**Folding camera drone with remote: product brief**

**Who and why**
- First-time flyers who want aerial video on holiday from something that fits a day bag.
- Our brand sells it online, so parcel damage, worn motors and broken propellers come back to us as returns.

**Volume and price**
- 100,000 sets a year.
- Retail 79 USD; 25 USD ex works.

**Aircraft**
- Four rotors; flies 12 minutes at 22 W from a 3.7 V rechargeable battery.
- At most 200 g ready to fly, so that accessories don't take it over the 250 g registration line.
- Folded, with propellers and camera on: within 160 x 115 x 65 mm.
- Holds height and position by itself, indoors too.
- Camera tilts from level to straight down, from the remote.
- Takes our 8 g obstacle sensor on its back: a well 19 x 22 mm, at least 5 mm deep, and a four-pole 2.54 mm socket.

**Remote**
- Within 170 x 80 x 55 mm, sticks included.
- Holds phones 60 to 75 mm wide and up to 170 g, and stands on a table with one in it.
- Runs on household cells.

**Use and care**
- Battery changes without tools and charges by our Micro-USB B lead, between 0 and 40 °C only.
- Battery passes UN 38.3 for transport.
- Survives parcel handling, and a bare 1 m fall onto a wooden floor.
- Buyers can change a propeller with a small screwdriver.
- Motors last 60 flying hours.

**Maker**
- A plastics moulder that also assembles electronics.
- At most two side slides in any mould.
- Final assembly is by hand with screwdrivers; no soldering on that line.

The designer's answer:

**Twelve minutes from 3.7 V**

Twelve minutes at 22 W takes 4.4 Wh. A 1,800 mAh lithium polymer cell holds 1.8 x 3.7 = 6.7 Wh, so the flight uses two thirds of it. A second 35 g cell would make the time easy, but I estimate the aircraft at 173 g with one. Two would make 208 g, over the 200 g limit.

The propellers must therefore be large. At equal efficiency, hover power goes inversely with diameter. I choose 110.6 mm; 75 mm would need about 32 W, or 6.5 Wh for the flight, which empties the cell.

Brushed motors are cheaper, but small ones wear their brushes out in a few hours, and the brief wants 60. I take 1503 brushless outrunners of 5,000 rpm/V, driving the blades directly. They give about 1.9 mN m per ampere, so the 3.3 A limit yields 6.3 mN m before losses, against a peak need of 5.8; losses may take only 0.5, or 0.26 A, which is to be measured. Four motors and the electronics then draw about 14 A; the 15 C cell may give 27 A. I estimate the lift at 1.6 times the weight, enough for calm air but not for wind.

**Four arms beside one body**

The rotor axes stand 179 mm apart in front, 177 mm at the rear and 128 mm fore and aft, which leaves 17 mm between the discs. Each arm is 68 mm from hinge to rotor. The front pair folds back by 107 degrees and the rear pair forward by 113.

With all hinges at one level, each folded motor would land on the other arm's hinge: the front one comes to rest 6.5 mm from the rear pivot's axis. So the front hinge floors lie at 37.5 mm above ground and the rear ones at 15 mm, and the arms overlap. The price is a tight gap: the folded rear blades pass about 0.6 mm below the front hinge floors. Their 0.2 mm of play over a 3.8 mm high eye lets them rise 0.5 mm at 10 mm out, and the arm's 0.2 mm on its post adds 0.7 mm when the motor is pushed up. They can then touch, so the play must shrink or the gap grow; this needs a test.

A rigid propeller fails too. Laid along the folded arms, it would stretch the package to 180 mm. I hinge each blade on its own post, 5 mm from the rotor axis, so that it trails along the arm. Spin throws it out again, and a knock swings it back. The blades are PA6, for toughness. At 13,000 rpm a 0.6 g blade with its centre 26 mm out pulls 0.0006 x 1,361² x 0.026 = 29 N, about 4 MPa on its 7 mm² neck.

Metal arm hinges would eat into 25 USD. Instead each arm's moulded hub turns on a hollow post of the lower shell, over about 8 mm in front and 17 mm at the rear. A screw up the post ties the shells together, and a wave washer takes out the rattle. A tooth on the hub clicks into a sprung tongue of the upper shell, at both ends of the swing. I expect about 0.1 N m from it, still to be tested; the rotor's reaction is at most 0.006.

The seam between the shells follows the hinges. It runs level at 37.5 mm, falls between y = -6 and 24, and goes on at 15 mm. All four arms can so be laid in from above.

**A camera under the nose, sensors inside**

A stabilised gimbal is out of reach at this price. One 2 g servo tilts the pod through 90 degrees. A 5 g pod with its centre 14 mm from the axis needs 0.7 mN m; the servo is rated at 7. Looking straight down, the pod clears the ground by 4 mm.

Satellite positioning costs money and fails indoors. A barometer holds height, and a small camera that watches the floor holds position. Open-cell foam keeps propeller wash off the barometer.

**Battery, board and leads**

The pack slides out of the tail, held by a moulded latch. Two rails under it match notches in the tail, so it goes in one way up only. The charging board sits in the pack, so spares charge on their own, and a thermistor on the cell's end stops charging outside the temperature range. It doesn't cut the current in flight, since that would drop the aircraft. A short circuit could then set the pack on fire, so a fuse stands on the charging board, beside the cell's plus tab. The 14 A of flight would load a 15 A fuse to 93% of its rating, and it might blow in the air; I take 20 A. With at most 4 mΩ it costs 0.06 V at 14 A. If the cell still holds 3 V at 27 A, a short draws about 120 A, six times the rating; whether the fuse then blows soon enough is to be tested. Ribs stand 0.4 mm from the cell at either end, to catch it before a crash pulls its tabs.

A tunnel round the pack carries the flight board and holds the battery's plug in a pocket, which keeps plugging force off the solder. Two blades at 13,000 rpm shake the board at 433 Hz, so it gets six screws, the middle pair to raise its own frequency above that; the sum with its parts on is still due.

The final line doesn't solder, so the motors come with plugs. Each plug passes a window in the motor seat, and its three leads lie in a channel under the arm, behind a screwed cover. The servo, lamps and video board have plugs too; both cameras have flat cables.

**A remote that carries a phone**

A fixed phone clamp would break the 55 mm height. Mine lies flush in the case top and opens 120 degrees on two friction hinges. At 44 mm from the pivot, a 170 g phone needs at most 0.073 N m; the hinges hold 0.2.

Open, the phone's centre hangs about 15.5 mm behind the case's rear foot edge: 2,640 g mm, or about 2,840 with the holder. The rest of the remote, some 124 g at 30 mm, gives 3,720. It stands, by a factor of 1.3.

The sprung jaw opens 32 mm, for phones about 53 to 84 mm wide. Its spring gives 0.17 N/mm: 2 N on a 60 mm phone and 4.6 N on a 75 mm one. Three AAA cells feed the remote.

**Moulds and assembly**

At 100,000 a year, injection moulding is the obvious process for the plastic parts. ABS serves for nearly all: it is cheap, stays true and takes tapping screws. Walls are mostly 1 to 1.5 mm, with half a degree to a degree of draft. The front leg tapers so that it draws with its arm. Only small parts, such as the hatch and the phone holder, need slides, and never more than two.

The lower shell is the tray for assembly: camera, window, video board, tunnel, flight board, then washers and finished arms. The plugs go in, the upper shell closes, and six screws enter from below. Hatch, blades and battery come last. A blade changes with one screw; an arm means opening the shells.

**What the brief gets**

The aircraft can't be released until the battery's fuse and thermistor and the flight board's watchdog are tested, and a stop is worked out for a flight controller that ignores the remote.

- Flight time and power: 4.4 of 6.7 Wh, but the 22 W isn't shown. Hovering takes 15.7 W at the shafts and the electronics 2 W; whether the losses stay under 4.3 W must be worked out, and the flight tested.
- Aircraft mass: 173 g estimated without leads, to be weighed. I budget 280 g for aircraft and remote; the pieces now add up to about 311 g, so the set is over my own budget, and one of them must change.
- Folded size: met, about 142 x 103 x 58 mm over blades, camera and battery; but the rear blades can rub until their play or gap is changed, to be tested.
- Height and position hold: to be tested; in wind it stays open until the motors lift more or the brand agrees to calm air only.
- Camera tilt: met, 0 to 90 degrees.
- Obstacle sensor: met. Its well is 19 x 22 mm and at least 5.9 mm deep, over a four-pole 2.54 mm socket, and lift falls to about 1.5 times the weight.
- Remote size: met, 152 x 72.5 x 47.3 mm.
- Phone: width met; standing met by calculation, to be tested.
- Household cells, tool-free battery change and Micro-USB charging: met.
- Propeller change: one cross-recess screw a blade, but thread-locked against the spin; to be tested with a small screwdriver.
- Charging temperature limits, UN 38.3, parcel handling, 1 m fall and motor life: to be tested.
- Two slides a mould: met. No soldering on the final line: met only if the battery is built beforehand, since its cell's tabs and thermistor must be joined to the charging board, and if the lamps and the video board come with their leads on.
- Price: not costed; the set must be priced against 25 USD before release. Moulded hinges, a single tilt servo and no satellite receiver serve it.

The weak spots are the modest lift, the 0.6 mm folding gap and an unstabilised camera. The remote can stop the motors, but pulling the battery is the only hard disconnect. That puts a hand between the rear rotors, whose discs stand 66 mm apart, so a watchdog chip on the flight board shuts off all four motors if the flight controller hangs and sends it no pulse for 0.1 s. It doesn't catch a controller that still pulses but ignores the remote; a stop for that must be worked out before release.

design.py (build123d, millimetres) builds the pieces and their assembly, and ends with product, the parts list, where each made piece names the folder of its shop programs. Its other words: bodies: what moves as one, the first standing still; joins: how the copies of a body hold; joints: a tree, each at 0 in the pose drawn; stops: copies that meet at the end of a range; followers: pushed along until they touch; springs: their two ends; cables: drawn only; order: each copy with the way it comes from, and how far; show: about six seconds of the product at work; limbs: a latch, tab or flap that bends as part of its piece; yearly: how many are made in a year; spec: the ratings, loads, sizes and flows of such a product; drives: what moves each axis; tools: tool points with their payload; balances: it walks, flies, swims or balances. Part 1 of 3:

FILE: design.py
"""Folding brushless camera quadcopter with its remote. The nose points to -y; the aircraft's left side is +x."""
import math
from bisect import bisect
from collections import namedtuple
from functools import cache

from build123d import *


# ---------------------------------------------------------------- fuselage
WALL, RIB, BELLY_WALL, SILL_T = 1.2, 1.2, 1.25, 1.4
DRAFT = 1
FIT = 0.2  # running play between mouldings
NOSE_Y, TAIL_Y = -67.6, 66
NOSE_RAKE = 16
BELLY_Z = 11.5
SEAM_RAMP = (-6, 24)  # the seam falls from the front hinges' floor to the rear ones'
HULL = [  # y, half width, crown, upper bevel across and high, belly, lower bevel across and high
    (-70, 17.9, 41.2, 0.6, 0.6, 37.2, 0.5, 0.5),
    (-66, 18.8, 43.4, 0.9, 0.8, 35.4, 0.7, 0.9),
    (-58, 20.8, 47.0, 2.6, 2.2, 30.0, 3.0, 5.0),
    (-48, 22.8, 50.5, 4.3, 3.4, 22.5, 5.0, 12.0),
    (-40, 23.7, 52.3, 5.0, 3.8, 16.5, 5.5, 16.0),
    (-28, 23.9, 53.5, 5.0, 4.0, BELLY_Z, 5.0, 15.0),
    (-5, 23.9, 54.4, 5.0, 4.0, BELLY_Z, 3.0, 5.0),
    (20, 23.9, 54.7, 5.0, 4.0, BELLY_Z, 2.4, 2.4),
    (40, 23.5, 54.5, 5.0, 4.2, BELLY_Z, 2.4, 2.4),
    (50, 22.7, 53.8, 4.8, 5.0, BELLY_Z, 2.4, 2.4),
    (56, 22.1, 51.5, 4.8, 7.0, BELLY_Z, 2.4, 2.4),
    (61, 21.7, 46.5, 4.6, 7.0, BELLY_Z, 2.4, 2.4),
    (67, 21.4, 38.5, 3.0, 3.5, BELLY_Z, 2.4, 2.4),
]
HULL_STATIONS = 26
CAMBER = 0.5  # of the back, across
HATCH_Y, HATCH_W, HATCH_L, HATCH_R = -19.8, 25.6, 34, 3.5
HATCH_SEAT_Z, HATCH_SLOPE = 52.5, 2.7
WELL_W, WELL_L, WELL_Z = 19, 22, 46  # takes the foot of the obstacle head
HOOK_W, HOOK_T, HOOK_Z, BARB = 5, 1, WELL_Z - RIB, 0.6  # the barbs catch under the well
NOTCH_R, NOTCH_W, NOTCH_L = 12, 1.2, 10  # the nail notches beside the hatch
NOTCH_Z, NOTCH_UNDER = HATCH_SEAT_Z - 1.3, 1.6  # they run in under its edge
CHIN_W, CHIN_Y, CHIN_Z = 26.4, -33.5, 35  # the camera's recess
VENT_YS = range(4, 41, 6)  # under the battery
CHIN_VENT, CHIN_VENT_W, CHIN_VENT_L = (11, -48.5), 2.6, 13  # air for the video module, which leaves by the arms' gates

# ---------------------------------------------------------------- hinges and arms
# on the left side; fold is signed; root and back: the arm's heights, with its step and knee between them; cheek and tongue
Hinge = namedtuple("Hinge", "x y floor angle fold root back step knee top cheek tongue shoulder")
FRONT = Hinge(27.5, -23, 37.5, -24, 107, 8.8, 11.3, 11.2, 52.5, 50, 5.2, 10.9, [(19, -41.8), (33.3, -28.2), (33.3, -17.6), (19, -3.8)])
REAR = Hinge(29.5, 43, 15, 30, -113, 8, 9.6, 12.6, 56.3, 36.5, 5.8, 10.9, [(19, 24.2), (35.8, 34.4), (35.8, 49.2), (19, 62)])
FRONT_FLOOR_T, REAR_FLOOR_T, SHOULDER_ROOF = 1.6, 1.8, 1.4
CHEEK_AT, CHEEK_L = -22.5, 9.5  # thickens the wall that stops the open arm
ARM_L, ARM_W, ARM_R = 68, 9.2, 1.3
ARM_WALL, SEAT_T = 1.4, 1.2
STEP_SKEW, STEP_SLOPE = 39, 48  # where an arm's back rises, clear of the shoulder when folded
CUP_D, CUP_H, SEAT_Z = 20, 8, 5
CUP_BORE = CUP_D - 2.3
PIVOT_D, HUB_D, CAM_D, CAM_H = 6.6, 9.4, 11.2, 2.5  # each hub turns on a post that a screw ties to the upper shell
HUB_DROP, PIVOT_DROP, WEB_DROP, WEB_T = 3.5, 2, 6.2, 1.4  # under the shoulder's top: the hub's end, the post's end, and the web that the screw clamps
WASHER_D, WASHER_BORE, WASHER_H = 9.4, 6.8, 0.6  # a wave washer, 0.9 high when free, presses the hub against its collar
DETENT_AT, DETENT_DEPTH, DETENT_H, DETENT_FLANK = 220, 0.6, 2.2, 52  # degrees from the open arm
DETENT_PRELOAD = 0.15  # the tongue stays bent so far when the tooth is in its groove
TONGUE_R, TONGUE_W, TONGUE_T = CAM_D / 2 + 0.15, 6.4, 1.4
CHANNEL_X, ROOT_WEB_X, LANE_Y = 7, 17.5, 1.3  # the leads pass the arm's root web on the side to which it folds
LEAD_GAP_R, LEAD_GAP_H, LEAD_GAP = 6.4, 4.8, (17, 79)  # and leave round the hub, by a gap that is open below
PLUG_WINDOW_X, PLUG_WINDOW_W = 4.1, 8.3  # in the motor's seat, for its plug
COVER_SCREWS = [(21, 0), (50, 0)]
COVER_T, COVER_SEAT = 1, 2.2
LEG_AT, LEG_W, LEG_IN, LEG_OUT = -32, 9.6, 9, 14.8
FOOT_W, FOOT_T, FOOT_H, FOOT_R = 8, 4, 3.5, 11.3
FOOT_WALL, FOOT_GRIP = 0.9, 0.3  # stretched over its tang
REAR_FOOT = (11, 52)

# ---------------------------------------------------------------- motors and blades
BELL_D, BELL_Z, MOTOR_H = 17.8, 3.3, 10.3
STATOR_D, STACK, STACK_Z, SLOTS, POLES = 15, 3, 4.7, 9, 12
SHAFT_D, BEARING_D, BEARING_H, TUBE_D = 1.5, 4, 2, 5.2  # bearings 681X
MOUNT_R, BASE_H = 4.5, 2.4  # three M1.6 on a 9 mm circle
POST_R, POST_D, POST_H = 5, 2.8, 4
EYE_D = 5.3
BLADE_Z = 2.8
BLADE = [  # radius from the pivot, leading edge, trailing edge; pitch angle and thickness
    (1.6, 1.9, 1.9, 12, 1.7), (3.5, 3.0, 3.1, 15, 1.6), (6, 4.4, 4.7, 17, 1.4), (10, 5.9, 6.8, 16.5, 1.2),
    (15, 6.7, 8.0, 15, 1.1), (22, 6.8, 8.1, 13, 1.0), (30, 6.1, 7.3, 10.5, 0.9), (38, 5.1, 5.9, 9, 0.8),
    (44, 4.1, 4.4, 8, 0.75), (47.5, 3.5, 3.3, 7.5, 0.7), (49.5, 2.9, 1.6, 7.5, 0.7), (50.3, 2.0, -0.2, 7.5, 0.65),
]
BLADE_DROOP = 1.6  # at the tip
BLADE_EDGE, BLADE_CAMBER = 0.55, 0.03
BLADE_LAG, BLADE_LEAD = 128.3, 133.5  # from straight out, until it meets its neighbour's eye
Rotor = namedtuple("Rotor", "name hinge side hand posts blades")
ROTORS = [
    Rotor("front left", FRONT, 1, -1, 116, (107.5, 63)),
    Rotor("front right", FRONT, -1, 1, 158, (107, 94)),
    Rotor("rear left", REAR, 1, 1, 115, (208, 57)),
    Rotor("rear right", REAR, -1, -1, 196, (123, 128)),
]

# ---------------------------------------------------------------- camera
TILT_Y, TILT_Z, TILT_POSE = -48.5, 25.4, 15  # the tilt axis, under the nose
POD_W, POD_H, POD_FRONT, POD_BEVEL = 22.2, 14, 21, 1.8
LENS_PLATE = (12, 9, 0.4)  # wide, high, proud
POD_BACK, POD_WALL, EAR_T, LENS_D, SENSOR_W = 7, 1.1, 2, 6, 8.4
SENSOR_BACK, SENSOR_GRIP = POD_BACK + POD_WALL + 0.9, 0.02  # the halves close on the camera module
POD_SCREWS = [(-7.9, -14), (7.9, -14)]
SERVO_W, SERVO_L, SERVO_T, SPLINE_D, SPLINE_FLATS, IDLER_D = 15, 16, 8, 3.9, 2.8, 3
BRACKET_SCREWS = [(-10.9, 10.5), (10.9, 10.5)]

# ---------------------------------------------------------------- inside the fuselage
BOSS_D, PILOT_D, CLEAR_D, HEAD_D = 3.8, 1.35, 2, 3.8  # for 1.7 mm tapping screws
SMALL_BOSS_D, SMALL_PILOT_D, SMALL_CLEAR_D, SMALL_HEAD_D = 3.2, 1.1, 1.6, 3.1  # for 1.4 mm tapping screws
FRONT_SCREW, TUNNEL_SCREW = (17, -36), (15, -5.5)
SPIGOT, TAB_Y = 1, -47
FRONT_SCREW_Z, TUNNEL_SCREW_Z = FRONT.floor - SPIGOT - WALL, REAR.floor - WALL
PACK_W, PACK_FRONT, PACK_BACK, PACK_Z, PACK_SEAM, PACK_TOP, PACK_WALL = 37.4, -1, TAIL_Y + 6, 15.2, 24, 30.2, 1
GRIP_RIB_YS, GRIP_RIB = (TAIL_Y + 1.4, TAIL_Y + 3.7), 0.8  # on the end that stands out of the tail
KEY_RAIL_X, KEY_RAIL_H = 9.8, 1  # the tail's sill takes these rails one way up only
STEP_W, STEP_H, DIRECTOR_W, DIRECTOR_H = 0.5, 0.4, 0.4, 0.3  # the pack's step joint, and the ridge on it that melts in the ultrasonic weld
LATCH_W, LATCH_T, LATCH_Y, LATCH_BARB, LATCH_PLAY, LATCH_LIFT = 14, 1.5, 49, 1.3, 0.5, 5.6  # the play lets it click home at every tolerance; lift in degrees
CELL_W, CELL_L, CELL_T, CELL_Y, CELL_Z = 34, 50, 10, 41.8, 18.5  # pouch cell 103450
CELL_PLAY, CELL_STOP_T, CELL_STOP_X = 0.4, 0.9, (8.5, 18)  # two stops behind the cell, from beside the latch into the side walls
CHARGER_W, CHARGER_L, USB_X, CHARGE_LAMP = 34.6, 15, 12, (13.6, 2)
CHARGER_Y = PACK_FRONT + PACK_WALL + 0.1 + CHARGER_L / 2
BLADE_PITCH, PLUG_W, PLUG_L, PLUG_Y = 6, 12, 5, PACK_FRONT - 1.45  # the battery's two contact blades, and the face of their block
CRUSH_GRIP = 0.03
TUNNEL_FRONT, TUNNEL_BACK, TUNNEL_WALL = -9, 63.5, 1
ROOF_Z = PACK_TOP + FIT
BOARD_W, BOARD_FRONT, BOARD_BACK, BOARD_Z, BOARD_T = 35, -29, 50, 35.5, 1
BOARD_TOP = BOARD_Z + BOARD_T
BOARD_POST, BOARD_BOSS = (13.5, -26), (13.5, 47)
BOARD_SCREWS = [BOARD_POST, TUNNEL_SCREW, BOARD_BOSS]  # the middle pair lifts the board's first mode over the blades' 430 Hz
MOTOR_SOCKET_X, MOTOR_SOCKET_YS = 14.6, (10.4, 32)
SIGNAL_SOCKETS = {"Video": (-5.5, -26, 4), "Servo": (4.5, -26, 3), "Lamp": (13.8, -15, 2)}  # x, y, poles
POWER_Y, POWER_D, POWER_GUIDE_Z = -13.5, 4.4, 20
FLOW_Y, FLOW_W, FLOW_LENS, FLOW_Z = -24, 8, 5, 14.5
WIFI_Y, WIFI_W, WIFI_L, WIFI_Z, WIFI_SCREW = -44, 18, 20, 39.8, (6.5, -51)
SINK_W, SINK_H, SINK_FINS, SINK_AT = 14, 5, 6, (0, 3, 2.6)  # on the video module's can
LAMP = (11.6, -57, 40)
WINDOW_PIN, WINDOW_PIN_D = (6, -63), 1.6
CAMERA_WIRE_Y, SERVO_WIRE_Y = -56.5, -38.6
CAMERA_SLOT, SERVO_SLOT = (15, 3), (7, 4.2)  # the servo's plug passes
SWITCH_H, SWITCH_TRAVEL, SWITCH_PLAY = 5, 0.25, 0.5  # the play keeps the tolerances from pressing a switch
AERIAL = (9.7, 46.6)
BAROMETER, FOAM_W, FOAM_T, FOAM_R = (8.4, -9), 6, 6, 1  # open-cell foam keeps the rotors' wash and the light off the sensor
CELL_TAB = (9, 5.8)  # on the charger board
FUSE_AT, FUSE_L, FUSE_T = (4, 1.6), 10.1, 3.1  # on the charger board, beside the cell's plus tab
THERMISTOR_W, THERMISTOR_H, THERMISTOR_T = 2, 1.6, 1.2  # on the cell's end, between its tabs

# ---------------------------------------------------------------- remote
REMOTE_AT, REMOTE_TURN, PICKED_UP = (79.1, -136), 7, 60
CASE_W, CASE_L, CASE_R, CASE_H, CASE_SEAM, CASE_BEVEL = 152, 72.5, 24, 30, 15, 5
CASE_WALL, CASE_FOOT_BEVEL = 1.5, 6
STICK, STICK_Z, STICK_H, STICK_D, STICK_TILT, STICK_TEETH = (50.5, 2), 22.3, 25, 10.6, 25, 12
DOME_R, BEZEL_D, BEZEL_BORE, BEZEL_H = 12.6, 30.6, 23, 1.6
LEVER_D, LEVER_H, LEVER_FLAT, CRUSH = 4, 17.5, 1.4, 0.2
KEYS = [(27.7, 8.3), (27.7, -4.9), (39.4, -21.3), (52.7, -21.3)]  # and the same on the other side
KEY_D, POWER_KEY, POWER_KEY_D, KEY_PROUD = 8.2, (38.2, 23.5), 10.2, 1.8
PILOT_LAMP, PILOT_LAMP_D = (-28.6, 23.5), 1.8
BUZZER, SOUND_HOLE_D, GRILLE_R = (-47, 19), 2, 3.5
RADIO_W, RADIO_L, RADIO_R, RADIO_Z, RADIO_T = 136, 56, 14, 14.5, 1.2
RADIO_TOP = RADIO_Z + RADIO_T
KEY_SWITCH_H, REMOTE_AERIAL, SUPPLY_SOCKET = 9.5, (-23.5, 18.4), (36, 2)
KEY_TAB_W, KEY_TAB_L, KEY_RIB_Z = 1.6, 1.5, 25.9  # a tab between two ribs keeps each key upright
KEY_FLANGE = CASE_H - CASE_WALL - SWITCH_PLAY - RADIO_TOP - KEY_SWITCH_H  # over the switch's stem
CASE_SCREWS, RADIO_SCREWS = [(63.5, 17), (63.5, -14)], [(29, 17), (29, -19)]
CASE_SCREW_Z = RADIO_Z - CASE_WALL
HOLDER_W, HOLDER_Z, HOLDER_FRONT = 38, 23, -30.4
HOLDER_WALL, CHANNEL_Z, SILL_Y, SILL_Z = 1.3, 19.5, 33.9, 21
LIP_X, LIP_W, LIP_T, LIP_Z, LIP_LEAN = 14.1, 6.6, 1.6, 17.2, 15  # the lips lean in over the phone's edges
FIXED_LIP, JAW_LIP = 24.6, -32  # the roots of the faces that grip
GRIP_D, GRIP_T, GRIP_Z = 4, 1, 19.6  # rubber pads on the lips
HOLDER_PIVOT, HOLDER_OPEN = (29, 25.3), 120  # so far open, the remote still stands with a phone in it
HOLDER_PIN_D, HOLDER_PIN_L, HOLDER_PIN_X = 2.5, 14, 12.5  # the shaft of a friction hinge
KNUCKLE_W, KNUCKLE_L = 7.5, 5.1  # in the panel, round each shaft
LEAF_X, LEAF_W, LEAF_T, LEAF_REACH = 23.6, 5, 0.8, 5  # its leaf, and how far ahead of the shaft that is screwed down
LEAF_BORE = HOLDER_PIN_D + 0.04
LEAF_SCREW = (LEAF_X, HOLDER_PIVOT[0] - LEAF_REACH, HOLDER_PIVOT[1] - LEAF_BORE / 2 - LEAF_T)
STOP_W, STOP_FROM, STOP_TO, STOP_Z, STOP_BEAM_Y = 19, 8.1, 5.3, HOLDER_Z - 0.6, 17.3  # the open panel's heel lies on the stop, between these reaches from the pivot
HOLDER_SCREWS = [(x, y) for y in (-25, 20.3) for x in (-14.6, 14.6)]
JAW_TRAVEL, JAW_W, JAW_END, JAW_Z = 32, 18, 30.4, 24.3  # grips phones 52 to 84 mm wide
SPRING_D, SPRING_WIRE, SPRING_FROM, SPRING_TO, SPRING_FREE, SPRING_COILS = 4.3, 0.45, -26.8, 29, 60, 41
SPRING_Z = 26.4  # midway between the holder's back and its panel
AAA_D, AAA_L, AAA_PITCH, AAA_Z = 10.3, 44.3, 10.8, 6.9  # IEC R03
BAY_W, BAY_L, BAY_Z, DOOR_T, DOOR_LEDGE = 50.4, 33, 12.2, 1.3, 1.5
DOOR_SCREW, DOOR_TAB_W, DOOR_SLIDE = (0, -21.5), 10, 2.5
CONTACT_T, CONTACT_W, CONTACT_TANG = 0.4, 9, (1, 3)
TAG_W, TAG_L, TAG_Z = 3, 6.5, 9  # where the end contacts carry their leads

UP = (Align.CENTER, Align.CENTER, Align.MIN)
CUT = Mode.SUBTRACT


# ================================================================ features
def tan(degrees):
    return math.tan(math.radians(degrees))


def polar(r, degrees, about=(0, 0)):
    return about[0] + r * math.cos(math.radians(degrees)), about[1] + r * math.sin(math.radians(degrees))


def pair(*places):
    """Each place on the left side and on the right."""
    return [(side * p[0], *p[1:]) for p in places for side in (1, -1)]


def boss(places, d, z0, z1, mode=Mode.ADD, draft=0.5):
    """Round bosses or holes, d across at z0, that widen toward z1."""
    wide = d + 2 * abs(z1 - z0) * tan(draft)
    with Locations(*[(x, y, min(z0, z1)) for x, y in places]):
        if draft:
            Cone(*((d / 2, wide / 2) if z1 > z0 else (wide / 2, d / 2)), abs(z1 - z0), align=UP, mode=mode)
        else:
            Cylinder(d / 2, abs(z1 - z0), align=UP, mode=mode)


def draw(sketch, height, draft, mode):
    """Extrudes a level sketch up or down, narrowing by the draft."""
    way = Vector(0, 0, math.copysign(1, height))
    solids = extrude(sketch, abs(height), dir=way, mode=Mode.PRIVATE).solids()
    if draft:
        base = Plane(sketch.faces()[0].center(), z_dir=way)
        solids = [s.draft([f for f in s.faces() if abs(f.normal_at().Z) < 0.5], base, draft) for s in solids]
    add(solids, mode=mode)


def pad(places, w, l, z0, z1, mode=Mode.ADD, draft=0.5, r=0, turn=0):
    """Ribs, pads or pockets, w by l at z0, that widen toward z1."""
    more = abs(z1 - z0) * tan(draft)
    with BuildSketch(Plane.XY.offset(z1)) as outline:
        with Locations(*places):
            if r:
                RectangleRounded(w + 2 * more, l + 2 * more, r + more, rotation=turn)
            else:
                Rectangle(w + 2 * more, l + 2 * more, rotation=turn)
    draw(outline.sketch, z0 - z1, draft, mode)


def prism(corners, z0, z1, mode=Mode.ADD, draft=0.5):
    """A polygon at z0 that narrows toward z1."""
    with BuildSketch(Plane.XY.offset(z0)) as outline:
        Polygon(*corners, align=None)
    draw(outline.sketch, z1 - z0, draft, mode)


def across(corners, width, mode=Mode.ADD, x=0):
    """A side view (y, z), extruded evenly across."""
    with BuildSketch(Plane.YZ.offset(x)) as outline:
        Polygon(*corners, align=None)
    extrude(outline.sketch, width / 2, both=True, mode=mode)


def turned(corners, mode=Mode.ADD, at=(0, 0)):
    """A half section (r, z), revolved about an upright axis."""
    with BuildSketch(Plane((*at, 0), (1, 0, 0), (0, -1, 0))) as outline:
        Polygon(*corners, align=None)
    revolve(outline.sketch, Axis((*at, 0), (0, 0, 1)), mode=mode)


def rod(start, way, d, length, mode=Mode.ADD):
    with Locations(Plane(start, z_dir=way).location):
        Cylinder(d / 2, length, align=UP, mode=mode)


def slab(x0, x1, y0, y1, z0, z1, mode=Mode.ADD):
    with Locations(((x0 + x1) / 2, (y0 + y1) / 2, (z0 + z1) / 2)):
        Box(abs(x1 - x0), abs(y1 - y0), abs(z1 - z0), mode=mode)


def mirrored(shape, plane=Plane.XZ):
    with BuildPart() as other:
        add(shape.mirror(plane))
    return other.part


# ================================================================ fuselage
def hull_row(y):
    """The sizes of HULL at y, on curves that never overshoot its rows."""
    k = min(max(bisect([r[0] for r in HULL], y) - 1, 0), len(HULL) - 2)
    rates = [[(v - u) / (b[0] - a[0]) for u, v in zip(a, b)] for a, b in zip(HULL, HULL[1:])]
    slopes = [rates[0], *([2 * p * q / (p + q) if p * q > 0 else 0 for p, q in zip(a, b)] for a, b in zip(rates, rates[1:])), rates[-1]]
    h = HULL[k + 1][0] - HULL[k][0]
    t = (y - HULL[k][0]) / h
    return [(1 + 2 * t) * (1 - t) ** 2 * a + t * (1 - t) ** 2 * h * p + t * t * (3 - 2 * t) * b + t * t * (t - 1) * h * q
            for a, b, p, q in zip(HULL[k], HULL[k + 1], slopes[k], slopes[k + 1])]


def seam_z(y):
    return FRONT.floor + (REAR.floor - FRONT.floor) * min(max((y - SEAM_RAMP[0]) / (SEAM_RAMP[1] - SEAM_RAMP[0]), 0), 1)


def hull_section(y, way, inset):
    """The upper (way 1) or lower (way -1) shell's section: drafted sides, rounded bevels, and the back or the belly."""
    row, ahead, behind = hull_row(y), hull_row(y - 0.5), hull_row(y + 0.5)
    steep = lambda k: math.hypot(1, behind[k] - ahead[k])
    crest, wide, high, camber = (2, 3, 4, CAMBER) if way > 0 else (5, 6, 7, 0)
    seam_half = row[1] + (FRONT.floor - seam_z(y)) * tan(DRAFT) - inset * steep(1)
    top = row[crest] - way * inset * steep(crest)
    bevel = math.degrees(math.atan2(row[wide], row[high]))
    wide, high = (max(row[k] - inset * (1 - tan(angle / 2)), 0.4) for k, angle in ((wide, 90 - bevel), (high, bevel)))
    side = lambda z: Vector(seam_half - way * (z - seam_z(y)) * tan(DRAFT), y, z)
    hem, chine = side(5 if way > 0 else 48), side(top - way * (camber + high))
    edge, peak = Vector(chine.X - wide, y, top - way * camber), Vector(0, y, top + way * camber * 0.85)
    blend = 0.38 * min(wide, high)
    toward = lambda a, b: a + (b - a).normalized() * blend
    runs = [[hem, toward(chine, hem)], [toward(chine, hem), chine, toward(chine, edge)], [toward(chine, edge), toward(edge, chine)],
            [toward(edge, chine), edge, toward(edge, peak)]]
    flip = lambda p: Vector(-p.X, p.Y, p.Z)
    runs += [[runs[-1][-1], peak, flip(runs[-1][-1])], *([flip(p) for p in run[::-1]] for run in runs[::-1]), [flip(hem), hem]]
    return Face(Wire([Edge.make_bezier(*run) for run in runs]))


@cache
def hull(way, inset=0):
    first, last = HULL[0][0], HULL[-1][0]
    sections = [hull_section(first + (last - first) * k / (HULL_STATIONS - 1), way, inset) for k in range(HULL_STATIONS)]
    with BuildPart() as body:
        loft(sections)
    return body.part


def seam():
    """The seam between the shells in side view, nose to tail."""
    return [(NOSE_Y, FRONT.floor), (SEAM_RAMP[0], FRONT.floor), (SEAM_RAMP[1], REAR.floor), (TAIL_Y, REAR.floor)]


def shoulder(hinge, z0, z1, inset=0, bevel=0):
    """A hinge's shoulder on both sides, drafted from z0 to z1."""
    with BuildPart() as block:
        with BuildSketch(Plane.XY.offset(z0)) as plan:
            Polygon(*hinge.shoulder, align=None)
            fillet(plan.vertices().group_by(Axis.X)[-1], 4)
            if inset:
                offset(amount=-inset, kind=Kind.INTERSECTION)
        draw(plan.sketch, z1 - z0, DRAFT, Mode.ADD)
        if bevel:
            chamfer(block.faces().sort_by(Axis.Z)[-1 if z1 > z0 else 0].edges().sort_by(Axis.X)[1:], bevel)
        mirror(about=Plane.YZ)
    return block.part


def about_hinge(hinge, along, aside, degrees):
    """A plan point near a left hinge; degrees count from the open arm, and aside with them, the way it folds."""
    way = math.copysign(1, hinge.fold)
    heading = hinge.angle + way * degrees
    return polar(aside, heading + way * 90, polar(along, heading, (hinge.x, hinge.y)))


def arm_gate(hinge):
    """The opening in which an arm swings; its two edges are the stops."""
    half, fold, reach = ARM_W / 2 + 0.03, abs(hinge.fold), 17
    corners = [(0, -half, 0), (reach, -half, 0), (reach, 0, fold / 2), (reach, half, fold), (0, half, fold)]
    with BuildPart() as gate:
        prism([about_hinge(hinge, *c) for c in corners], hinge.floor - 1, hinge.floor + hinge.root + 2 * FIT + 0.1, draft=DRAFT)
        mirror(about=Plane.YZ)
    return gate.part


def detent_tooth(less=0):
    """Out from the pivot and aside: a tooth on the arm's cam, or the shallower groove that it clicks into."""
    tip, high = TONGUE_R + DETENT_DEPTH - less, DETENT_DEPTH + 0.5
    return [(tip, -0.15), (tip, 0.15), (tip - high, 0.15 + high / tan(DETENT_FLANK)), (tip - high, -0.15 - high / tan(DETENT_FLANK))]


def pivot_r(height):
    """A pivot post's radius, so high over its floor."""
    return PIVOT_D / 2 - height * tan(0.5)


def pivot_screw(hinge):
    """Where the head of a pivot's screw bears, inside the post."""
    return hinge.x, hinge.y, hinge.top - WEB_DROP - WEB_T


def hinge_fittings(hinge):
    """The collar that takes a pivot post's end, the boss for its screw, the cheek behind the arm's stop, and the detent tongue."""
    seat, roof, at = hinge.top - HUB_DROP, hinge.top - WALL / 2, (hinge.x, hinge.y)
    bore = pivot_r(seat - hinge.floor) + 0.05
    plan = lambda u0, u1, v0, v1, degrees: [about_hinge(hinge, u, v, degrees) for u, v in ((u0, v0), (u1, v0), (u1, v1), (u0, v1))]
    with BuildPart() as fittings:
        prism(plan(hinge.cheek, 10, -CHEEK_L, -1, CHEEK_AT), roof, hinge.floor + CAM_H + 4 * FIT)
        add(arm_gate(hinge), mode=CUT)
        pad([(hinge.x + 4.8, hinge.y)], 2.8, 5, seat + 0.3, roof)  # ties the collar to the shoulder's wall
        turned([(bore + 0.3, seat), (bore + 1.15, seat), (bore + 1.2, roof), (bore - 0.03, roof), (bore, seat + 0.3)], at=at)
        low = hinge.top - WEB_DROP
        turned([(0, low), (BOSS_D / 2 - 0.4, low), (BOSS_D / 2 - 0.1, low + 0.3), (BOSS_D / 2 - 0.05, roof), (0, roof)], at=at)
        pad([about_hinge(hinge, TONGUE_R + TONGUE_T / 2, 0, DETENT_AT)], TONGUE_T, TONGUE_W, hinge.floor + 2 * FIT, 60, turn=hinge.angle + math.copysign(DETENT_AT, hinge.fold))
        prism([about_hinge(hinge, u, v, DETENT_AT) for u, v in detent_tooth(DETENT_PRELOAD)], hinge.floor, hinge.floor + DETENT_H + 2 * FIT, CUT, 0)
        if hinge is REAR:  # two webs shorten the rear tongue to the front one's length
            for v in (-2.5, 2.5):
                prism(plan(4.35, TONGUE_R + 0.6, v - 0.65, v + 0.65, DETENT_AT), roof, hinge.floor + hinge.tongue + 0.3)
        mirror(about=Plane.YZ)
    return fittings.part


def hatch_plane(below=0):
    return Plane((0, HATCH_Y, HATCH_SEAT_Z - below), (1, 0, 0), (0, -tan(HATCH_SLOPE), 1))


def hatch_seat(more, below):
    """All that lies above the hatch's sloping seat, within its outline."""
    with BuildPart() as seat:
        pad([(0, HATCH_Y)], HATCH_W + 2 * more, HATCH_L + 2 * more, 48, 58, r=HATCH_R + more, draft=0)
        split(bisect_by=hatch_plane(below))
    return seat.part


def pack_mouth():
    with BuildPart() as mouth:
        pad([(0, TAIL_Y)], PACK_W + 2 * FIT, 5, ROOF_Z, REAR.floor - 1)
    return mouth.part


@cache
def make_upper_shell():
    with BuildPart() as fittings:
        add(hatch_seat(WALL, WALL))
        pad([(0, HATCH_Y)], WELL_W + 2 * RIB, WELL_L + 2 * RIB, WELL_Z - RIB, HATCH_SEAT_Z, draft=DRAFT, r=2 + RIB)
        boss(pair(FRONT_SCREW), BOSS_D, FRONT.floor - 0.5, 60, draft=0.6)
        pad(pair((HATCH_W / 2 - 0.2, HATCH_Y)), NOTCH_UNDER + NOTCH_W + 2 * RIB, NOTCH_L + 2 * RIB, NOTCH_Z - RIB, 58)
        pad(pair((14, TUNNEL_BACK - 3)), RIB, 10, ROOF_Z + TUNNEL_WALL + 0.1, 55)  # hold the tunnel down
        add([hinge_fittings(FRONT), hinge_fittings(REAR)])
    with BuildPart() as room:
        add(hull(1, WALL))
        across([(NOSE_Y - 5, 0), (TAIL_Y - WALL + 15 * tan(DRAFT), 0), (TAIL_Y - WALL - 45 * tan(DRAFT), 60), (NOSE_Y - 5, 60)], 80, Mode.INTERSECT)
        add([shoulder(hinge, hinge.floor - 1, hinge.top - SHOULDER_ROOF, WALL) for hinge in (FRONT, REAR)])
        add([arm_gate(FRONT), arm_gate(REAR), pack_mouth()])
        add(fittings.part, mode=CUT)
    with BuildPart() as recesses:
        add(hatch_seat(0.15, 0))
        with BuildPart():  # nail notches
            boss([(HATCH_W / 2 + NOTCH_W - NOTCH_R, HATCH_Y)], 2 * NOTCH_R, NOTCH_Z, 58, draft=0)
            slab(HATCH_W / 2 - NOTCH_UNDER, HATCH_W, HATCH_Y - NOTCH_L / 2, HATCH_Y + NOTCH_L / 2, NOTCH_Z, 58, Mode.INTERSECT)
            mirror(about=Plane.YZ)
        pad([(0, HATCH_Y)], WELL_W, WELL_L, WELL_Z, HATCH_SEAT_Z + 3, draft=DRAFT, r=2)
        pad([(0, HATCH_Y)], 11.5, 3.8, WELL_Z - 2, WELL_Z + 1, draft=0)  # for the obstacle head's socket
        pad(pair((WELL_W / 2 - 1.1, HATCH_Y)), 2.2, HOOK_W + 1, HOOK_Z - 1, WELL_Z + 1, draft=0)  # for the hatch's hooks
        boss(pair(FRONT_SCREW), PILOT_D, FRONT.floor + 6, FRONT.floor - 2, draft=0)
        for hinge in (FRONT, REAR):
            boss(pair((hinge.x, hinge.y)), PILOT_D, hinge.top - 1, hinge.top - WEB_DROP - 1, draft=0)
    with BuildPart() as shell:
        add(hull(1))
        add([shoulder(hinge, hinge.floor - 1, hinge.top, bevel=0.7) for hinge in (FRONT, REAR)])
        across([*seam(), (TAIL_Y - 45 * tan(DRAFT), 60), (NOSE_Y + (60 - FRONT.floor) * tan(NOSE_RAKE), 60)], 80, Mode.INTERSECT)
        add(room.part, mode=CUT)
        for at in pair(FRONT_SCREW):  # spigots into the towers
            r, tip = BOSS_D / 2 - 0.1, FRONT.floor - SPIGOT
            turned([(0, tip), (r - 0.3, tip), (r, tip + 0.3), (r, FRONT.floor + 1), (0, FRONT.floor + 1)], at=at)
        add(recesses.part, mode=CUT)
    return shell.part


def foot_tang(places, turn=0, floor=0):
    """The tang that a foot is pushed onto."""
    pad(places, FOOT_T - 2 * FOOT_WALL, FOOT_W - 2 * FOOT_WALL, floor + 1, floor + FOOT_H + 0.5, draft=0, r=0.4, turn=turn)


def chin(more=0):
    """The camera's recess under the nose."""
    pad([(0, CHIN_Y - 25)], CHIN_W + 2 * more, 50 + 2 * more, CHIN_Z + more, 5, draft=DRAFT, r=2 + more)


def rail_notches():
    with BuildPart() as notches:
        pad(pair((KEY_RAIL_X, TAIL_Y - SILL_T / 2)), RIB + 3 * FIT, SILL_T + 1, PACK_Z - KEY_RAIL_H - 2 * FIT, REAR.floor + 1)
    return notches.part


@cache
def make_lower_shell():
    floor, ceiling, hinges = BELLY_Z + WALL / 2, CHIN_Z + BELLY_WALL, (FRONT, REAR)
    with BuildPart() as ribs:
        pad(pair((12, 32)), RIB, 68, REAR.floor, 5, draft=0)  # the battery's rails
        pad(pair((19, 27), (19, 58)), 14, RIB + 0.1, REAR.floor, 5, draft=0)  # carry the tunnel
        chin(BELLY_WALL)
        pad(pair((FRONT_SCREW[0] - 3, FRONT_SCREW[1])), 12.2, 6.2, FRONT.floor + 1, 5, r=3)  # screw towers
        pad(pair((22.3, TAB_Y)), 6, RIB + 0.2, FRONT.floor + 1, 5)
    with BuildPart() as room:
        add(hull(-1, BELLY_WALL))
        slab(-40, 40, NOSE_Y + 2, TAIL_Y - SILL_T, 0, 60, Mode.INTERSECT)
        add(ribs.part, mode=CUT)
    with BuildPart() as fittings:
        for hinge in hinges:  # pivot posts
            top = hinge.top - PIVOT_DROP
            r = pivot_r(top - hinge.floor)
            for at in pair((hinge.x, hinge.y)):
                turned([(0, hinge.floor - 0.5), (pivot_r(-0.5), hinge.floor - 0.5), (r, top - 0.3), (r - 0.3, top), (0, top)], at=at)
        pad(pair((hull_row(TAB_Y)[1] - WALL - 1, TAB_Y)), 1.4, RIB, FRONT.floor + 1.5, FRONT.floor - 1, draft=0)  # locate the upper shell
        pad(pair(REAR_FOOT), FOOT_W, FOOT_T, FOOT_H, floor, draft=7, r=1.2)
        foot_tang(pair(REAR_FOOT), 90)
        boss(pair(TUNNEL_SCREW), HEAD_D + 2.5, REAR.floor, floor)
        boss(pair(BOARD_POST), BOSS_D, BOARD_Z, floor + 0.2)
        boss(pair(WIFI_SCREW), SMALL_BOSS_D, WIFI_Z, ceiling - 0.5)
        pad([(0, TILT_Y), (0, TILT_Y + 6.5)], 10, RIB, TILT_Z + SERVO_T / 2 + 0.05, CHIN_Z + 0.5)  # hold the servo down
        boss(pair(WINDOW_PIN), 3.4, FRONT.floor, ceiling - 0.5, draft=0)
        boss(pair(WINDOW_PIN), WINDOW_PIN_D, FRONT.floor + 1.8, FRONT.floor - 0.5, draft=0)
        pad(pair((LAMP[0], LAMP[1] - 2)), 5.4, 1.4, LAMP[2], ceiling - 0.5)  # lamp cradles
        for place in pair(LAMP):
            rod(place, (0, -1, 0), 3.05, 4, CUT)
        pad([(0, FLOW_Y)], FLOW_W + 2.8, FLOW_W + 2.8, FLOW_Z + 2.8, floor + 0.2, r=1.2)
        pad([(0, FLOW_Y)], FLOW_W + 0.3, FLOW_W + 0.3, FLOW_Z, FLOW_Z + 4, CUT, 0)
        boss([(0, POWER_Y)], POWER_D + FIT + 2.5, POWER_GUIDE_Z, floor)
    with BuildPart() as holes:
        pad(pair(REAR_FOOT), FOOT_W - 2.2, FOOT_T - 2.2, FOOT_H + 1.5, REAR.floor + 1, draft=6, r=0.4)
        boss(pair(FRONT_SCREW), BOSS_D - 0.05, FRONT.floor - SPIGOT, FRONT.floor + 1, draft=0)
        for *place, z in ((*FRONT_SCREW, FRONT_SCREW_Z), (*TUNNEL_SCREW, TUNNEL_SCREW_Z), *map(pivot_screw, hinges)):
            boss(pair(place), HEAD_D, z, 8)
            boss(pair(place), CLEAR_D, z - 1, z + 2, draft=0)
        for hinge in hinges:
            boss(pair((hinge.x, hinge.y)), BOSS_D + FIT, hinge.top - WEB_DROP, hinge.top)
        boss(pair(BOARD_POST), PILOT_D, BOARD_Z - 6, BOARD_Z + 1, draft=0)
        boss(pair(WIFI_SCREW), SMALL_PILOT_D, ceiling - 0.2, WIFI_Z + 1, draft=0)
        boss([(x, TILT_Y + y) for x, y in BRACKET_SCREWS], CLEAR_D, CHIN_Z - 1, ceiling + 1, draft=0)
        boss([(x, TILT_Y + y) for x, y in BRACKET_SCREWS], HEAD_D, ceiling, FRONT.floor + 1)
        for places, size in (([(0, CAMERA_WIRE_Y)], CAMERA_SLOT), ([(0, SERVO_WIRE_Y)], SERVO_SLOT), (pair(CHIN_VENT), (CHIN_VENT_W, CHIN_VENT_L))):
            pad(places, *size, CHIN_Z - 1, ceiling + 1, draft=0, r=1)
        add(rail_notches())
        boss([(0, FLOW_Y)], FLOW_LENS + 1.4, FLOW_Z + 1, 8)
        boss([(0, POWER_Y)], POWER_D + FIT, POWER_GUIDE_Z + 0.01, 8)
        pad([(0, y) for y in VENT_YS], 18, 2, BELLY_Z - 1, BELLY_Z + 2, draft=0, r=0.9)
    with BuildPart() as shell:
        add(hull(-1))
        add([shoulder(FRONT, FRONT.floor + 1, FRONT.floor - FRONT_FLOOR_T), shoulder(REAR, REAR.floor + 1, REAR.floor - REAR_FLOOR_T, bevel=0.5)])
        across([(NOSE_Y + 0.6, 0), *seam(), (TAIL_Y - 0.3, 0)], 80, Mode.INTERSECT)
        with BuildPart(mode=CUT):
            chin()
        add(room.part, mode=CUT)
        add(fittings.part)
        add(holes.part, mode=CUT)
    return shell.part


def make_hatch():
    outside = WELL_W / 2 - 0.15
    hook = [(outside - HOOK_T - 0.15, HATCH_SEAT_Z + 0.5), (outside - HOOK_T, HOOK_Z - 1.9), (outside, HOOK_Z - 1.9), (outside + BARB, HOOK_Z - 0.8),
            (outside + BARB, HOOK_Z + 0.1 - BARB), (outside, HOOK_Z + 0.1), (outside, HATCH_SEAT_Z + 0.5)]
    with BuildPart() as hatch:
        add(hatch_seat(0, 0))
        add(hull(1), mode=Mode.INTERSECT)
        with BuildSketch(Plane.XZ.offset(-HATCH_Y)):  # snap hooks, with a ramp each way
            Polygon(*hook, align=None)
            mirror(about=Plane.YZ)
        extrude(amount=HOOK_W / 2, both=True)
    return hatch.part


def make_nose_window():
    back = NOSE_Y + 2.7
    with BuildPart() as window:
        across([(NOSE_Y + 0.2, FRONT.floor), (back, FRONT.floor), (back - 0.1, 44), (NOSE_Y + 0.2 + (44 - FRONT.floor) * tan(NOSE_RAKE), 44)], 40)
        add(hull(1, WALL + FIT), mode=Mode.INTERSECT)
        slab(-8.3, 8.3, back - 1, WINDOW_PIN[1] + 2.2, FRONT.floor, FRONT.floor + 1.1)
        boss(pair(WINDOW_PIN), WINDOW_PIN_D + FIT, FRONT.floor - 1, FRONT.floor + 2, CUT, 0)
    return window.part


def make_power_button():
    r, top = POWER_D / 2, BOARD_Z - SWITCH_H - SWITCH_PLAY - POWER_GUIDE_Z
    tip = BELLY_Z - 1 - POWER_GUIDE_Z
    with BuildPart() as button:
        turned([(0, tip), (r - 0.5, tip), (r - 0.1, tip + 0.4), (r, 0), (r + 1, 0), (r + 1, 1.1), (1.4, 1.1), (1.2, top), (0, top)])
    return button.part


def make_tunnel():  # the battery's tunnel, which carries the flight board and holds its plug
    inside, top, length = PACK_W + 2 * FIT, ROOF_Z + TUNNEL_WALL, TUNNEL_BACK - TUNNEL_FRONT
    middle, plug, blades = [(0, (TUNNEL_FRONT + TUNNEL_BACK) / 2)], [(0, PLUG_Y - PLUG_L / 2)], BLADE_PITCH + 2.4
    with BuildPart() as tunnel:
        pad(middle, inside + 2 * TUNNEL_WALL, length, top, REAR.floor)
        pad(middle, inside, length + 4, ROOF_Z, REAR.floor - 1, CUT)
        pad([(0, PACK_FRONT - 0.62)], inside + 0.8, 1.1, REAR.floor + 4, ROOF_Z + 0.5)  # the pack stops on this bulkhead, short of the plug
        pad([(0, PLUG_Y - PLUG_L / 2 - 0.3)], PLUG_W + 2.7, PLUG_L + 2, PACK_SEAM - 0.5, ROOF_Z + 0.5)  # the plug's pocket
        pad(plug, PLUG_W + 2 * FIT, PLUG_L + 0.25, top + 1, PACK_SEAM - 1, CUT)
        pad([(0, PACK_FRONT + 1.8)], blades, 7.8, top + 1, REAR.floor, CUT)
        reach = PLUG_L / 2 + 0.4 - CRUSH_GRIP
        boss([(x, plug[0][1] + side * reach) for x in (-5.2, 5.2) for side in (1, -1)], 0.8, PACK_SEAM - 0.5, top, draft=0)  # crush ribs leave the plug no play
        pad(plug, PLUG_W + 0.2, PLUG_L - 0.2, top - 0.8, top + 0.2, CUT, 30)
        boss(pair(TUNNEL_SCREW), BOSS_D - 0.2, REAR.floor, ROOF_Z + 0.5, draft=DRAFT)
        pad(pair((TUNNEL_SCREW[0], PACK_FRONT - 2)), 1, 2.6, REAR.floor + 4.5, ROOF_Z + 0.5)  # back the bulkhead
        boss(pair(TUNNEL_SCREW), PILOT_D - 0.05, REAR.floor + 5.6, REAR.floor - 1, CUT)
        boss(pair(*BOARD_SCREWS[1:]), BOSS_D, BOARD_Z, top - 0.5, draft=DRAFT)
        boss(pair(TUNNEL_SCREW), PILOT_D - 0.05, ROOF_Z + 0.3, BOARD_Z + 1, CUT)
        boss(pair(BOARD_BOSS), PILOT_D - 0.05, ROOF_Z - 1, BOARD_Z + 1, CUT)
        pad(pair((14, TUNNEL_BACK - 4.5)), RIB, 8, PACK_TOP + 0.05, ROOF_Z + 0.5, draft=0)  # hold the pack down at its latch
        pad([(0, 15.5), (0, 34)], 32, 15.5, ROOF_Z - 1, top + 1, CUT, 0, r=3)  # save weight
        pad([(0, 52.5)], 19, 15.5, ROOF_Z - 1, top + 1, CUT, 0, r=3)
    return tunnel.part


# ================================================================ arms
def beam(start, end, height, inset=0):
    """A length of the arm's drafted, round-backed section, or of the channel in it."""
    low = -1 if inset else 0
    half = lambda z: ARM_W / 2 - inset - (z + 1.2) * tan(DRAFT)
    with BuildPart() as bar:
        with BuildSketch(Plane.YZ.offset(start)) as section:
            Polygon((-half(low), low), (half(low), low), (half(height - inset), height - inset), (-half(height - inset), height - inset), align=None)
            fillet(section.vertices().group_by(Axis.Y)[-1], max(ARM_R - inset, 0.4))
        extrude(amount=end - start)
    return bar.part


def raised_back(hinge, inset=0):
    """An arm's higher middle, between a skewed step and the knee."""
    step = Vector(*polar(math.sin(math.radians(STEP_SLOPE)), 180 - STEP_SKEW), math.cos(math.radians(STEP_SLOPE)))
    knee = Vector(hinge.back - CUP_H, 0, ARM_L - CUP_D / 2 - hinge.knee).normalized()
    with BuildPart() as back:
        add(beam(6.5, ARM_L - CUP_D / 2 + (1.4 if not inset else -0.2), hinge.back, inset))
        split(bisect_by=Plane(Vector(hinge.step, 0, hinge.root) - step * inset, z_dir=step), keep=Keep.BOTTOM)
        split(bisect_by=Plane(Vector(hinge.knee, 0, hinge.back) - knee * inset, z_dir=knee), keep=Keep.BOTTOM)
    return back.part


def lead_gap():
    """The gap round the hub by which the motor's leads leave the arm."""
    inner, top = HUB_D / 2 - 0.2, LEAD_GAP_H
    with BuildPart() as gap:
        with BuildSketch(Plane((0, 0, 0), (*polar(1, LEAD_GAP[0]), 0), (*polar(1, LEAD_GAP[0] - 90), 0))) as section:
            Polygon((inner, -0.5), (LEAD_GAP_R, -0.5), (LEAD_GAP_R - 0.07, top), (inner + 0.07, top), align=None)
        revolve(section.sketch, Axis.Z, LEAD_GAP[1] - LEAD_GAP[0])
    return gap.part


def leg():
    """The front leg about the motor's axis, standing out along +x."""
    ground = -(FRONT.floor + FIT)
    with BuildPart() as strut:
        with BuildSketch():
            with Locations(((LEG_IN + LEG_OUT) / 2, 0)):
                RectangleRounded(LEG_OUT - LEG_IN, LEG_W, 1.2)
        with BuildSketch(Plane.XY.offset(ground + FOOT_H)):
            with Locations((FOOT_R, 0)):
                RectangleRounded(FOOT_T, FOOT_W, 1.2)
        loft()
        foot_tang([(FOOT_R, 0)], floor=ground)
        with BuildPart(mode=Mode.PRIVATE) as head:
            with BuildSketch() as plan:
                with Locations((LEG_OUT - 5, 0)):
                    RectangleRounded(10, LEG_W, 1.2)
            extrude(amount=CUP_H - 0.6, taper=DRAFT)
            split(bisect_by=Plane((LEG_OUT, 0, 4.2), z_dir=(3.2, 0, 3.6)), keep=Keep.BOTTOM)
        add(head.part)
        pad([(8.3, 0)], 5, 3, SEAT_Z - SEAT_T - 0.3, ground, CUT)  # cored from the inner side
    return strut.part


def arm(hinge):
    """An arm along +x from its pivot, underside on z = 0, that folds toward +y."""
    tip, high, recess = [(ARM_L, 0)], hinge.top - HUB_DROP - hinge.floor - FIT, WASHER_H - FIT
    bore = lambda z: pivot_r(z + FIT) + FIT / 2
    with BuildPart() as part:
        add([beam(0, hinge.knee, hinge.root), beam(6, ARM_L - CUP_D / 2 + 2, CUP_H), raised_back(hinge)])
        boss(tip, CUP_D - 2 * CUP_H * tan(DRAFT), CUP_H, 0, draft=DRAFT)
        if hinge is FRONT:
            add(leg().moved(Location((ARM_L, 0, 0), (0, 0, LEG_AT))))
        with BuildPart():  # the detent's teeth, with a lead-in for its tongue
            for at in (DETENT_AT, DETENT_AT - abs(hinge.fold)):
                prism([polar(v, at + 90, polar(u, at)) for u, v in detent_tooth()], 0, DETENT_H, draft=0)
            turned([(CAM_D / 2 - 0.2, DETENT_H + 0.2), (CAM_D / 2 + 1.2, DETENT_H - 1), (CAM_D / 2 + 1.2, DETENT_H + 0.2)], CUT)
        # hub with the detent's cam, and its bore with the washer's seat
        turned([(0, 0), (CAM_D / 2, 0), (CAM_D / 2, CAM_H - 0.6), (HUB_D / 2 - CAM_H * tan(DRAFT), CAM_H), (HUB_D / 2 - high * tan(DRAFT), high), (0, high)])
        turned([(0, 0), (WASHER_D / 2 + 0.1, 0), (WASHER_D / 2 + 0.1, recess), (bore(0) + 0.3, recess), (bore(recess + 0.3), recess + 0.3), (bore(high + 1), high + 1), (0, high + 1)], CUT)
        with BuildPart(mode=CUT):  # wire channel
            add([beam(HUB_D / 2 - 0.3, ARM_L - CUP_D / 2 - 0.2, CUP_H, ARM_WALL), raised_back(hinge, ARM_WALL)])
            prism([(0, -ARM_W), (CHANNEL_X, -ARM_W), (CHANNEL_X, LANE_Y), (0, LANE_Y)], hinge.back, -2, CUT)
            prism([(CHANNEL_X - 1, LANE_Y - 2.5), (ROOT_WEB_X, LANE_Y - 1.3), (ROOT_WEB_X, LANE_Y - 0.1), (CHANNEL_X - 1, LANE_Y - 0.1)], hinge.back, COVER_T + 0.1, CUT)
        add(lead_gap(), mode=CUT)
        add(beam(ARM_L - CUP_D / 2 - 1, ARM_L - 5, SEAT_Z - SEAT_T + ARM_WALL, ARM_WALL), mode=CUT)
        boss(COVER_SCREWS, SMALL_BOSS_D - 0.2, COVER_SEAT, hinge.back - ARM_WALL + 0.2)
        boss(COVER_SCREWS, SMALL_PILOT_D, COVER_SEAT + 4.2, 0, CUT, 0)
        # motor seat
        boss(tip, CUP_BORE - 0.1, SEAT_Z, CUP_H + 3, CUT, DRAFT)
        boss(tip, CUP_BORE, SEAT_Z - SEAT_T, -0.01, CUT, DRAFT)
        boss(tip, 4.4, 2, CUP_H, CUT, 0)
        boss([polar(MOUNT_R, a, tip[0]) for a in (0, 120, 240)], 1.8, 2, CUP_H, CUT, 0)
        with BuildPart(mode=CUT):
            boss(tip, CUP_BORE - 0.3, 2, CUP_H - 1, draft=0)
            slab(0, ARM_L - PLUG_WINDOW_X, -PLUG_WINDOW_W / 2, PLUG_WINDOW_W / 2, 0, CUP_H, Mode.INTERSECT)
    return part.part


@cache
def make_front_left_arm():
    return arm(FRONT)


def make_front_right_arm():
    return mirrored(make_front_left_arm())


@cache
def make_rear_right_arm():
    return arm(REAR)


def make_rear_left_arm():
    return mirrored(make_rear_right_arm())


def make_arm_cover():
    start = CHANNEL_X + FIT
    with BuildPart() as cover:
        with BuildSketch():
            with Locations(((start + ARM_L) / 2, 0)):
                Rectangle(ARM_L - start, ARM_W - 2 * ARM_WALL - 0.3)
            with Locations((ARM_L, 0)):
                Circle(CUP_BORE / 2 - 0.05)
        extrude(amount=COVER_T)
        boss(COVER_SCREWS, SMALL_HEAD_D + 2, COVER_SEAT, 0.5, draft=DRAFT)
        boss(COVER_SCREWS, SMALL_HEAD_D, COVER_SEAT - COVER_T, -1, CUT)
        boss(COVER_SCREWS, SMALL_CLEAR_D, 0, 3, CUT, 0)
        pad([(ARM_L + dx, 0) for dx in (-3.2, 0, 3.2)], 1.4, 9, -1, 2, CUT, 0, r=0.6)  # cooling slots
    return cover.part

def make_wave_washer():
    with BuildPart() as washer:
        boss([(0, 0)], WASHER_D, 0, WASHER_H, draft=0)
        boss([(0, 0)], WASHER_BORE, -1, WASHER_H + 1, CUT, 0)
    return washer.part


def make_foot():
    with BuildPart() as foot:
        pad([(0, 0)], FOOT_T - 0.2, FOOT_W - 0.2, 0, FOOT_H, draft=1.6, r=1.1)
        fillet(foot.faces().sort_by(Axis.Z)[0].edges(), 0.6)
        pad([(0, 0)], FOOT_T - 2 * FOOT_WALL - FOOT_GRIP, FOOT_W - 2 * FOOT_WALL - FOOT_GRIP, 1, FOOT_H + 1, CUT, 0, r=0.4)
    return foot.part


# ================================================================ rotors
def blade_line(row, lift=0):
    """Trailing edge, middle and leading edge of a blade's camber line."""
    r, lead, trail, pitch, _ = row
    at = lambda y, more: Vector(r, y, BLADE_Z - BLADE_DROOP * (r / BLADE[-1][0]) ** 2 + y * tan(pitch) + more)
    return at(-trail, 0), at((lead - trail) / 2, BLADE_CAMBER * (lead + trail) + lift), at(lead, 0)


@cache
def make_blade_a():
    """Turns anticlockwise seen from above."""
    sections = []
    for row in BLADE:
        edge, swell = Vector(0, 0, max(BLADE_EDGE, row[4] - 0.6) / 2), row[4] / 2
        (trail, back, lead), belly = blade_line(row, swell), blade_line(row, -swell)[1]
        curve = lambda a, m, b: Edge.make_bezier(a, m * 2 - (a + b) / 2, b)
        sections.append(Face(Wire([curve(trail + edge, back, lead + edge), Edge.make_line(lead + edge, lead - edge),
                                   curve(lead - edge, belly, trail - edge), Edge.make_line(trail - edge, trail + edge)])))
    with BuildPart() as blade:
        loft(sections)
        boss([(0, 0)], EYE_D, 0.1, POST_H - 0.1, draft=0)
        boss([(0, 0)], POST_D + FIT, -1, POST_H + 1, CUT, 0)
    return blade.part


def make_blade_b():
    return mirrored(make_blade_a())


def make_motor_base():
    with BuildPart() as base:
        boss([(0, 0)], 2 * MOUNT_R + 3, 0, BASE_H, draft=0)
        boss([(0, 0)], TUBE_D, 0, STACK_Z + STACK + 0.3, draft=0)
        boss([(0, 0)], BEARING_D, -1, MOTOR_H, CUT, 0)
        with PolarLocations(MOUNT_R, 3):
            Cylinder(0.8, BASE_H, align=UP, mode=CUT)
        slab(-8, -4.4, -2, 2, -1, BASE_H, CUT)
    return base.part


def make_motor_stator():
    with BuildPart() as stator:
        with BuildSketch(Plane.XY.offset(STACK_Z)):
            Circle(STATOR_D / 2)
            Circle(STATOR_D / 2 - 0.6, mode=CUT)
            with PolarLocations(STATOR_D / 2, SLOTS, 180 / SLOTS):
                Rectangle(2, 1, mode=CUT)
            with PolarLocations(5, SLOTS):
                Rectangle(4.2, 1.1)
            Circle(3.3)
            Circle(TUBE_D / 2, mode=CUT)
        extrude(amount=STACK)
    return stator.part


def make_motor_windings():
    with BuildPart() as windings:
        with BuildSketch(Plane.YZ.offset(3.9)):
            with Locations((0, STACK_Z + STACK / 2)):
                RectangleRounded(2.5, STACK + 2, 1.1)
                Rectangle(1.1, STACK, mode=CUT)
        coil = extrude(amount=2.8, mode=Mode.PRIVATE)
        with PolarLocations(0, SLOTS):
            add(coil)
        turned([(3.5, STACK_Z - 1.1), (4.4, STACK_Z - 1.1), (4.4, STACK_Z - 0.5), (3.5, STACK_Z - 0.5)])  # the links between coils
    return windings.part


def make_motor_bearing():
    with BuildPart() as bearing:
        boss([(0, 0)], BEARING_D, 0, BEARING_H, draft=0)
        boss([(0, 0)], SHAFT_D + 0.04, -1, BEARING_H + 1, CUT, 0)
    return bearing.part


def make_motor_bell():
    """With its shaft, the shaft's clip, and two tapped posts for the blades."""
    r, under, shaft = BELL_D / 2, MOTOR_H - 1.1, SHAFT_D / 2
    with BuildPart() as bell:
        turned([(0, -1), (shaft, -1), (shaft, -0.45), (1.6, -0.45), (1.6, -0.05), (shaft, -0.05), (shaft, STACK_Z + STACK + 0.35), (1.7, STACK_Z + STACK + 0.35),
                (1.7, under), (r - 0.5, under), (r - 0.5, BELL_Z), (r, BELL_Z), (r, MOTOR_H - 0.5), (r - 0.5, MOTOR_H), (shaft, MOTOR_H), (shaft, MOTOR_H + 0.5), (0, MOTOR_H + 0.5)])
        with BuildSketch(Plane.XY.offset(under - 0.1)) as windows:
            Circle(r - 1.5)
            Circle(3, mode=CUT)
            Rectangle(BELL_D, 4.2, mode=CUT)
            Rectangle(1.6, BELL_D, mode=CUT)
            fillet(windows.vertices(), 0.9)
        extrude(amount=2, mode=CUT)
        boss(pair((POST_R, 0)), POST_D, MOTOR_H - 0.5, MOTOR_H + POST_H, draft=0)
        boss(pair((POST_R, 0)), 1.6, MOTOR_H - 0.4, MOTOR_H + POST_H, CUT, 0)
    return bell.part


def make_motor_magnets():
    with BuildPart() as magnets:
        with BuildSketch(Plane.XY.offset(STACK_Z - 0.25)):
            Circle(BELL_D / 2 - 0.5)
            Circle(STATOR_D / 2 + 0.15, mode=CUT)
            with PolarLocations(STATOR_D / 2, POLES):
                Rectangle(1.4, 0.6, mode=CUT)
        extrude(amount=STACK + 0.5)
    return magnets.part


def screw(d, length, head, height):
    with BuildPart() as part:
        turned([(0, -length), (d * 0.3, -length), (d / 2, 0.5 - length), (d / 2, 0), (head / 2, 0), (head / 2, height * 0.55), (head * 0.36, height), (0, height)])
        with Locations((0, 0, height)):
            Box(d * 1.1, 0.35, height, mode=CUT)
            Box(0.35, d * 1.1, height, mode=CUT)
    return part.part


# ================================================================ camera
def pod_notches(way):
    with BuildPart() as notches:
        rod((0, -POD_FRONT - 1, 0), (0, 1, 0), LENS_D + FIT, 4)
        with Locations(Plane((0, -POD_FRONT - LENS_PLATE[2] - 0.01, 0), z_dir=(0, 1, 0)).location):
            Cone(LENS_D / 2 + 0.8, LENS_D / 2, 0.5, align=UP)
        rod((-7, 0, 0), (-1, 0, 0), IDLER_D + FIT, 6)
        slab(7, 13, -(SPLINE_D + FIT) / 2, (SPLINE_D + FIT) / 2, 0.03 - SPLINE_FLATS / 2, SPLINE_FLATS / 2 - 0.03)  # the halves close on the servo's flats
        if way > 0:
            slab(-3, 3, -POD_BACK - 2, -POD_BACK + 1, -1, 1.2)  # for the flat cable
    return notches.part


def pod_half(way):
    """The upper (way 1) or lower half of the pod about its tilt axis, lens toward -y, seam on z = 0."""
    depth, crest, middle = POD_FRONT - POD_BACK, way * POD_H / 2, [(0, -(POD_FRONT + POD_BACK) / 2)]
    lean = POD_H * tan(DRAFT)
    with BuildPart() as half:
        pad([(0, (POD_H / 2 - POD_FRONT) / 2)], POD_W - lean, POD_FRONT + POD_H / 2 - lean, crest, 0, draft=DRAFT, r=2.2)
        chamfer(half.faces().sort_by(Axis.Z)[-1 if way > 0 else 0].edges(), POD_BEVEL)
        wide, high, proud = LENS_PLATE
        pad([(0, -POD_FRONT)], wide, 2 * proud - high * tan(DRAFT), way * high / 2, 0, draft=DRAFT)
        across([(-POD_BACK, crest * 1.02), (1.5, way * 4.2), (4.4, way * 1.8), (4.5, -way), (12, -way), (12, crest * 1.5), (-POD_BACK, crest * 1.5)], POD_W + 2, CUT)
        pad([(0, 10 - POD_BACK)], POD_W - 2 * EAR_T, 20, -way, crest * 1.2, CUT)
        with BuildPart(mode=CUT) as room:
            pad(middle, POD_W - lean - 2 * POD_WALL, depth - lean - 2 * POD_WALL - 0.1, crest - way * POD_WALL, -way, draft=DRAFT, r=1.1)
            chamfer(room.faces().sort_by(Axis.Z)[-1 if way > 0 else 0].edges(), 1)
            reach = SMALL_BOSS_D if way > 0 else SMALL_HEAD_D + 2
            pad([(x + math.copysign(3, x), y) for x, y in POD_SCREWS], reach + 6, reach, -way, crest, CUT, r=reach / 2 - 0.1)
            pad([(0, -11.5)], 6, 1.1, way * (SENSOR_W / 2 - SENSOR_GRIP), crest, CUT, 0)
            with BuildPart(mode=CUT):  # a corner post on each side backs the module and keeps its aim
                pad(pair((SENSOR_W / 2 + 0.1, -SENSOR_BACK)), 2.2, 2.8, 0, crest, draft=0.5)
                slab(-SENSOR_W / 2, SENSOR_W / 2, -POD_FRONT, -SENSOR_BACK, -POD_H, POD_H, CUT)
        add(pod_notches(way), mode=CUT)
        if way > 0:
            boss(POD_SCREWS, SMALL_PILOT_D, 5.2, -1, CUT, 0)
        else:
            boss(POD_SCREWS, SMALL_HEAD_D, -1.2, crest - 1, CUT)
            boss(POD_SCREWS, SMALL_CLEAR_D, -2, 1, CUT, 0)
    return half.part


def make_pod_top():
    return pod_half(1)


def make_pod_bottom():
    return pod_half(-1)


def make_camera_module():
    with BuildPart() as module:
        slab(-SENSOR_W / 2, SENSOR_W / 2, -13.5, -SENSOR_BACK, -SENSOR_W / 2, SENSOR_W / 2)
        rod((0, -13, 0), (0, -1, 0), LENS_D + 1.4, POD_FRONT - POD_WALL - 13.15)
        rod((0, -13, 0), (0, -1, 0), LENS_D, POD_FRONT - 13.4)
        rod((0, -POD_FRONT, 0), (0, 1, 0), 2.6, 0.7, CUT)
    return module.part


def spline_notch():
    with BuildPart() as notch:
        rod((SERVO_W / 2 - 1, 0, 0), (1, 0, 0), SPLINE_D + 1.2, 4)
        pad([(SERVO_W / 2 + 1, 0)], 3.8, SPLINE_D + 1.2, 0, CHIN_Z - TILT_Z + 1)
    return notch.part
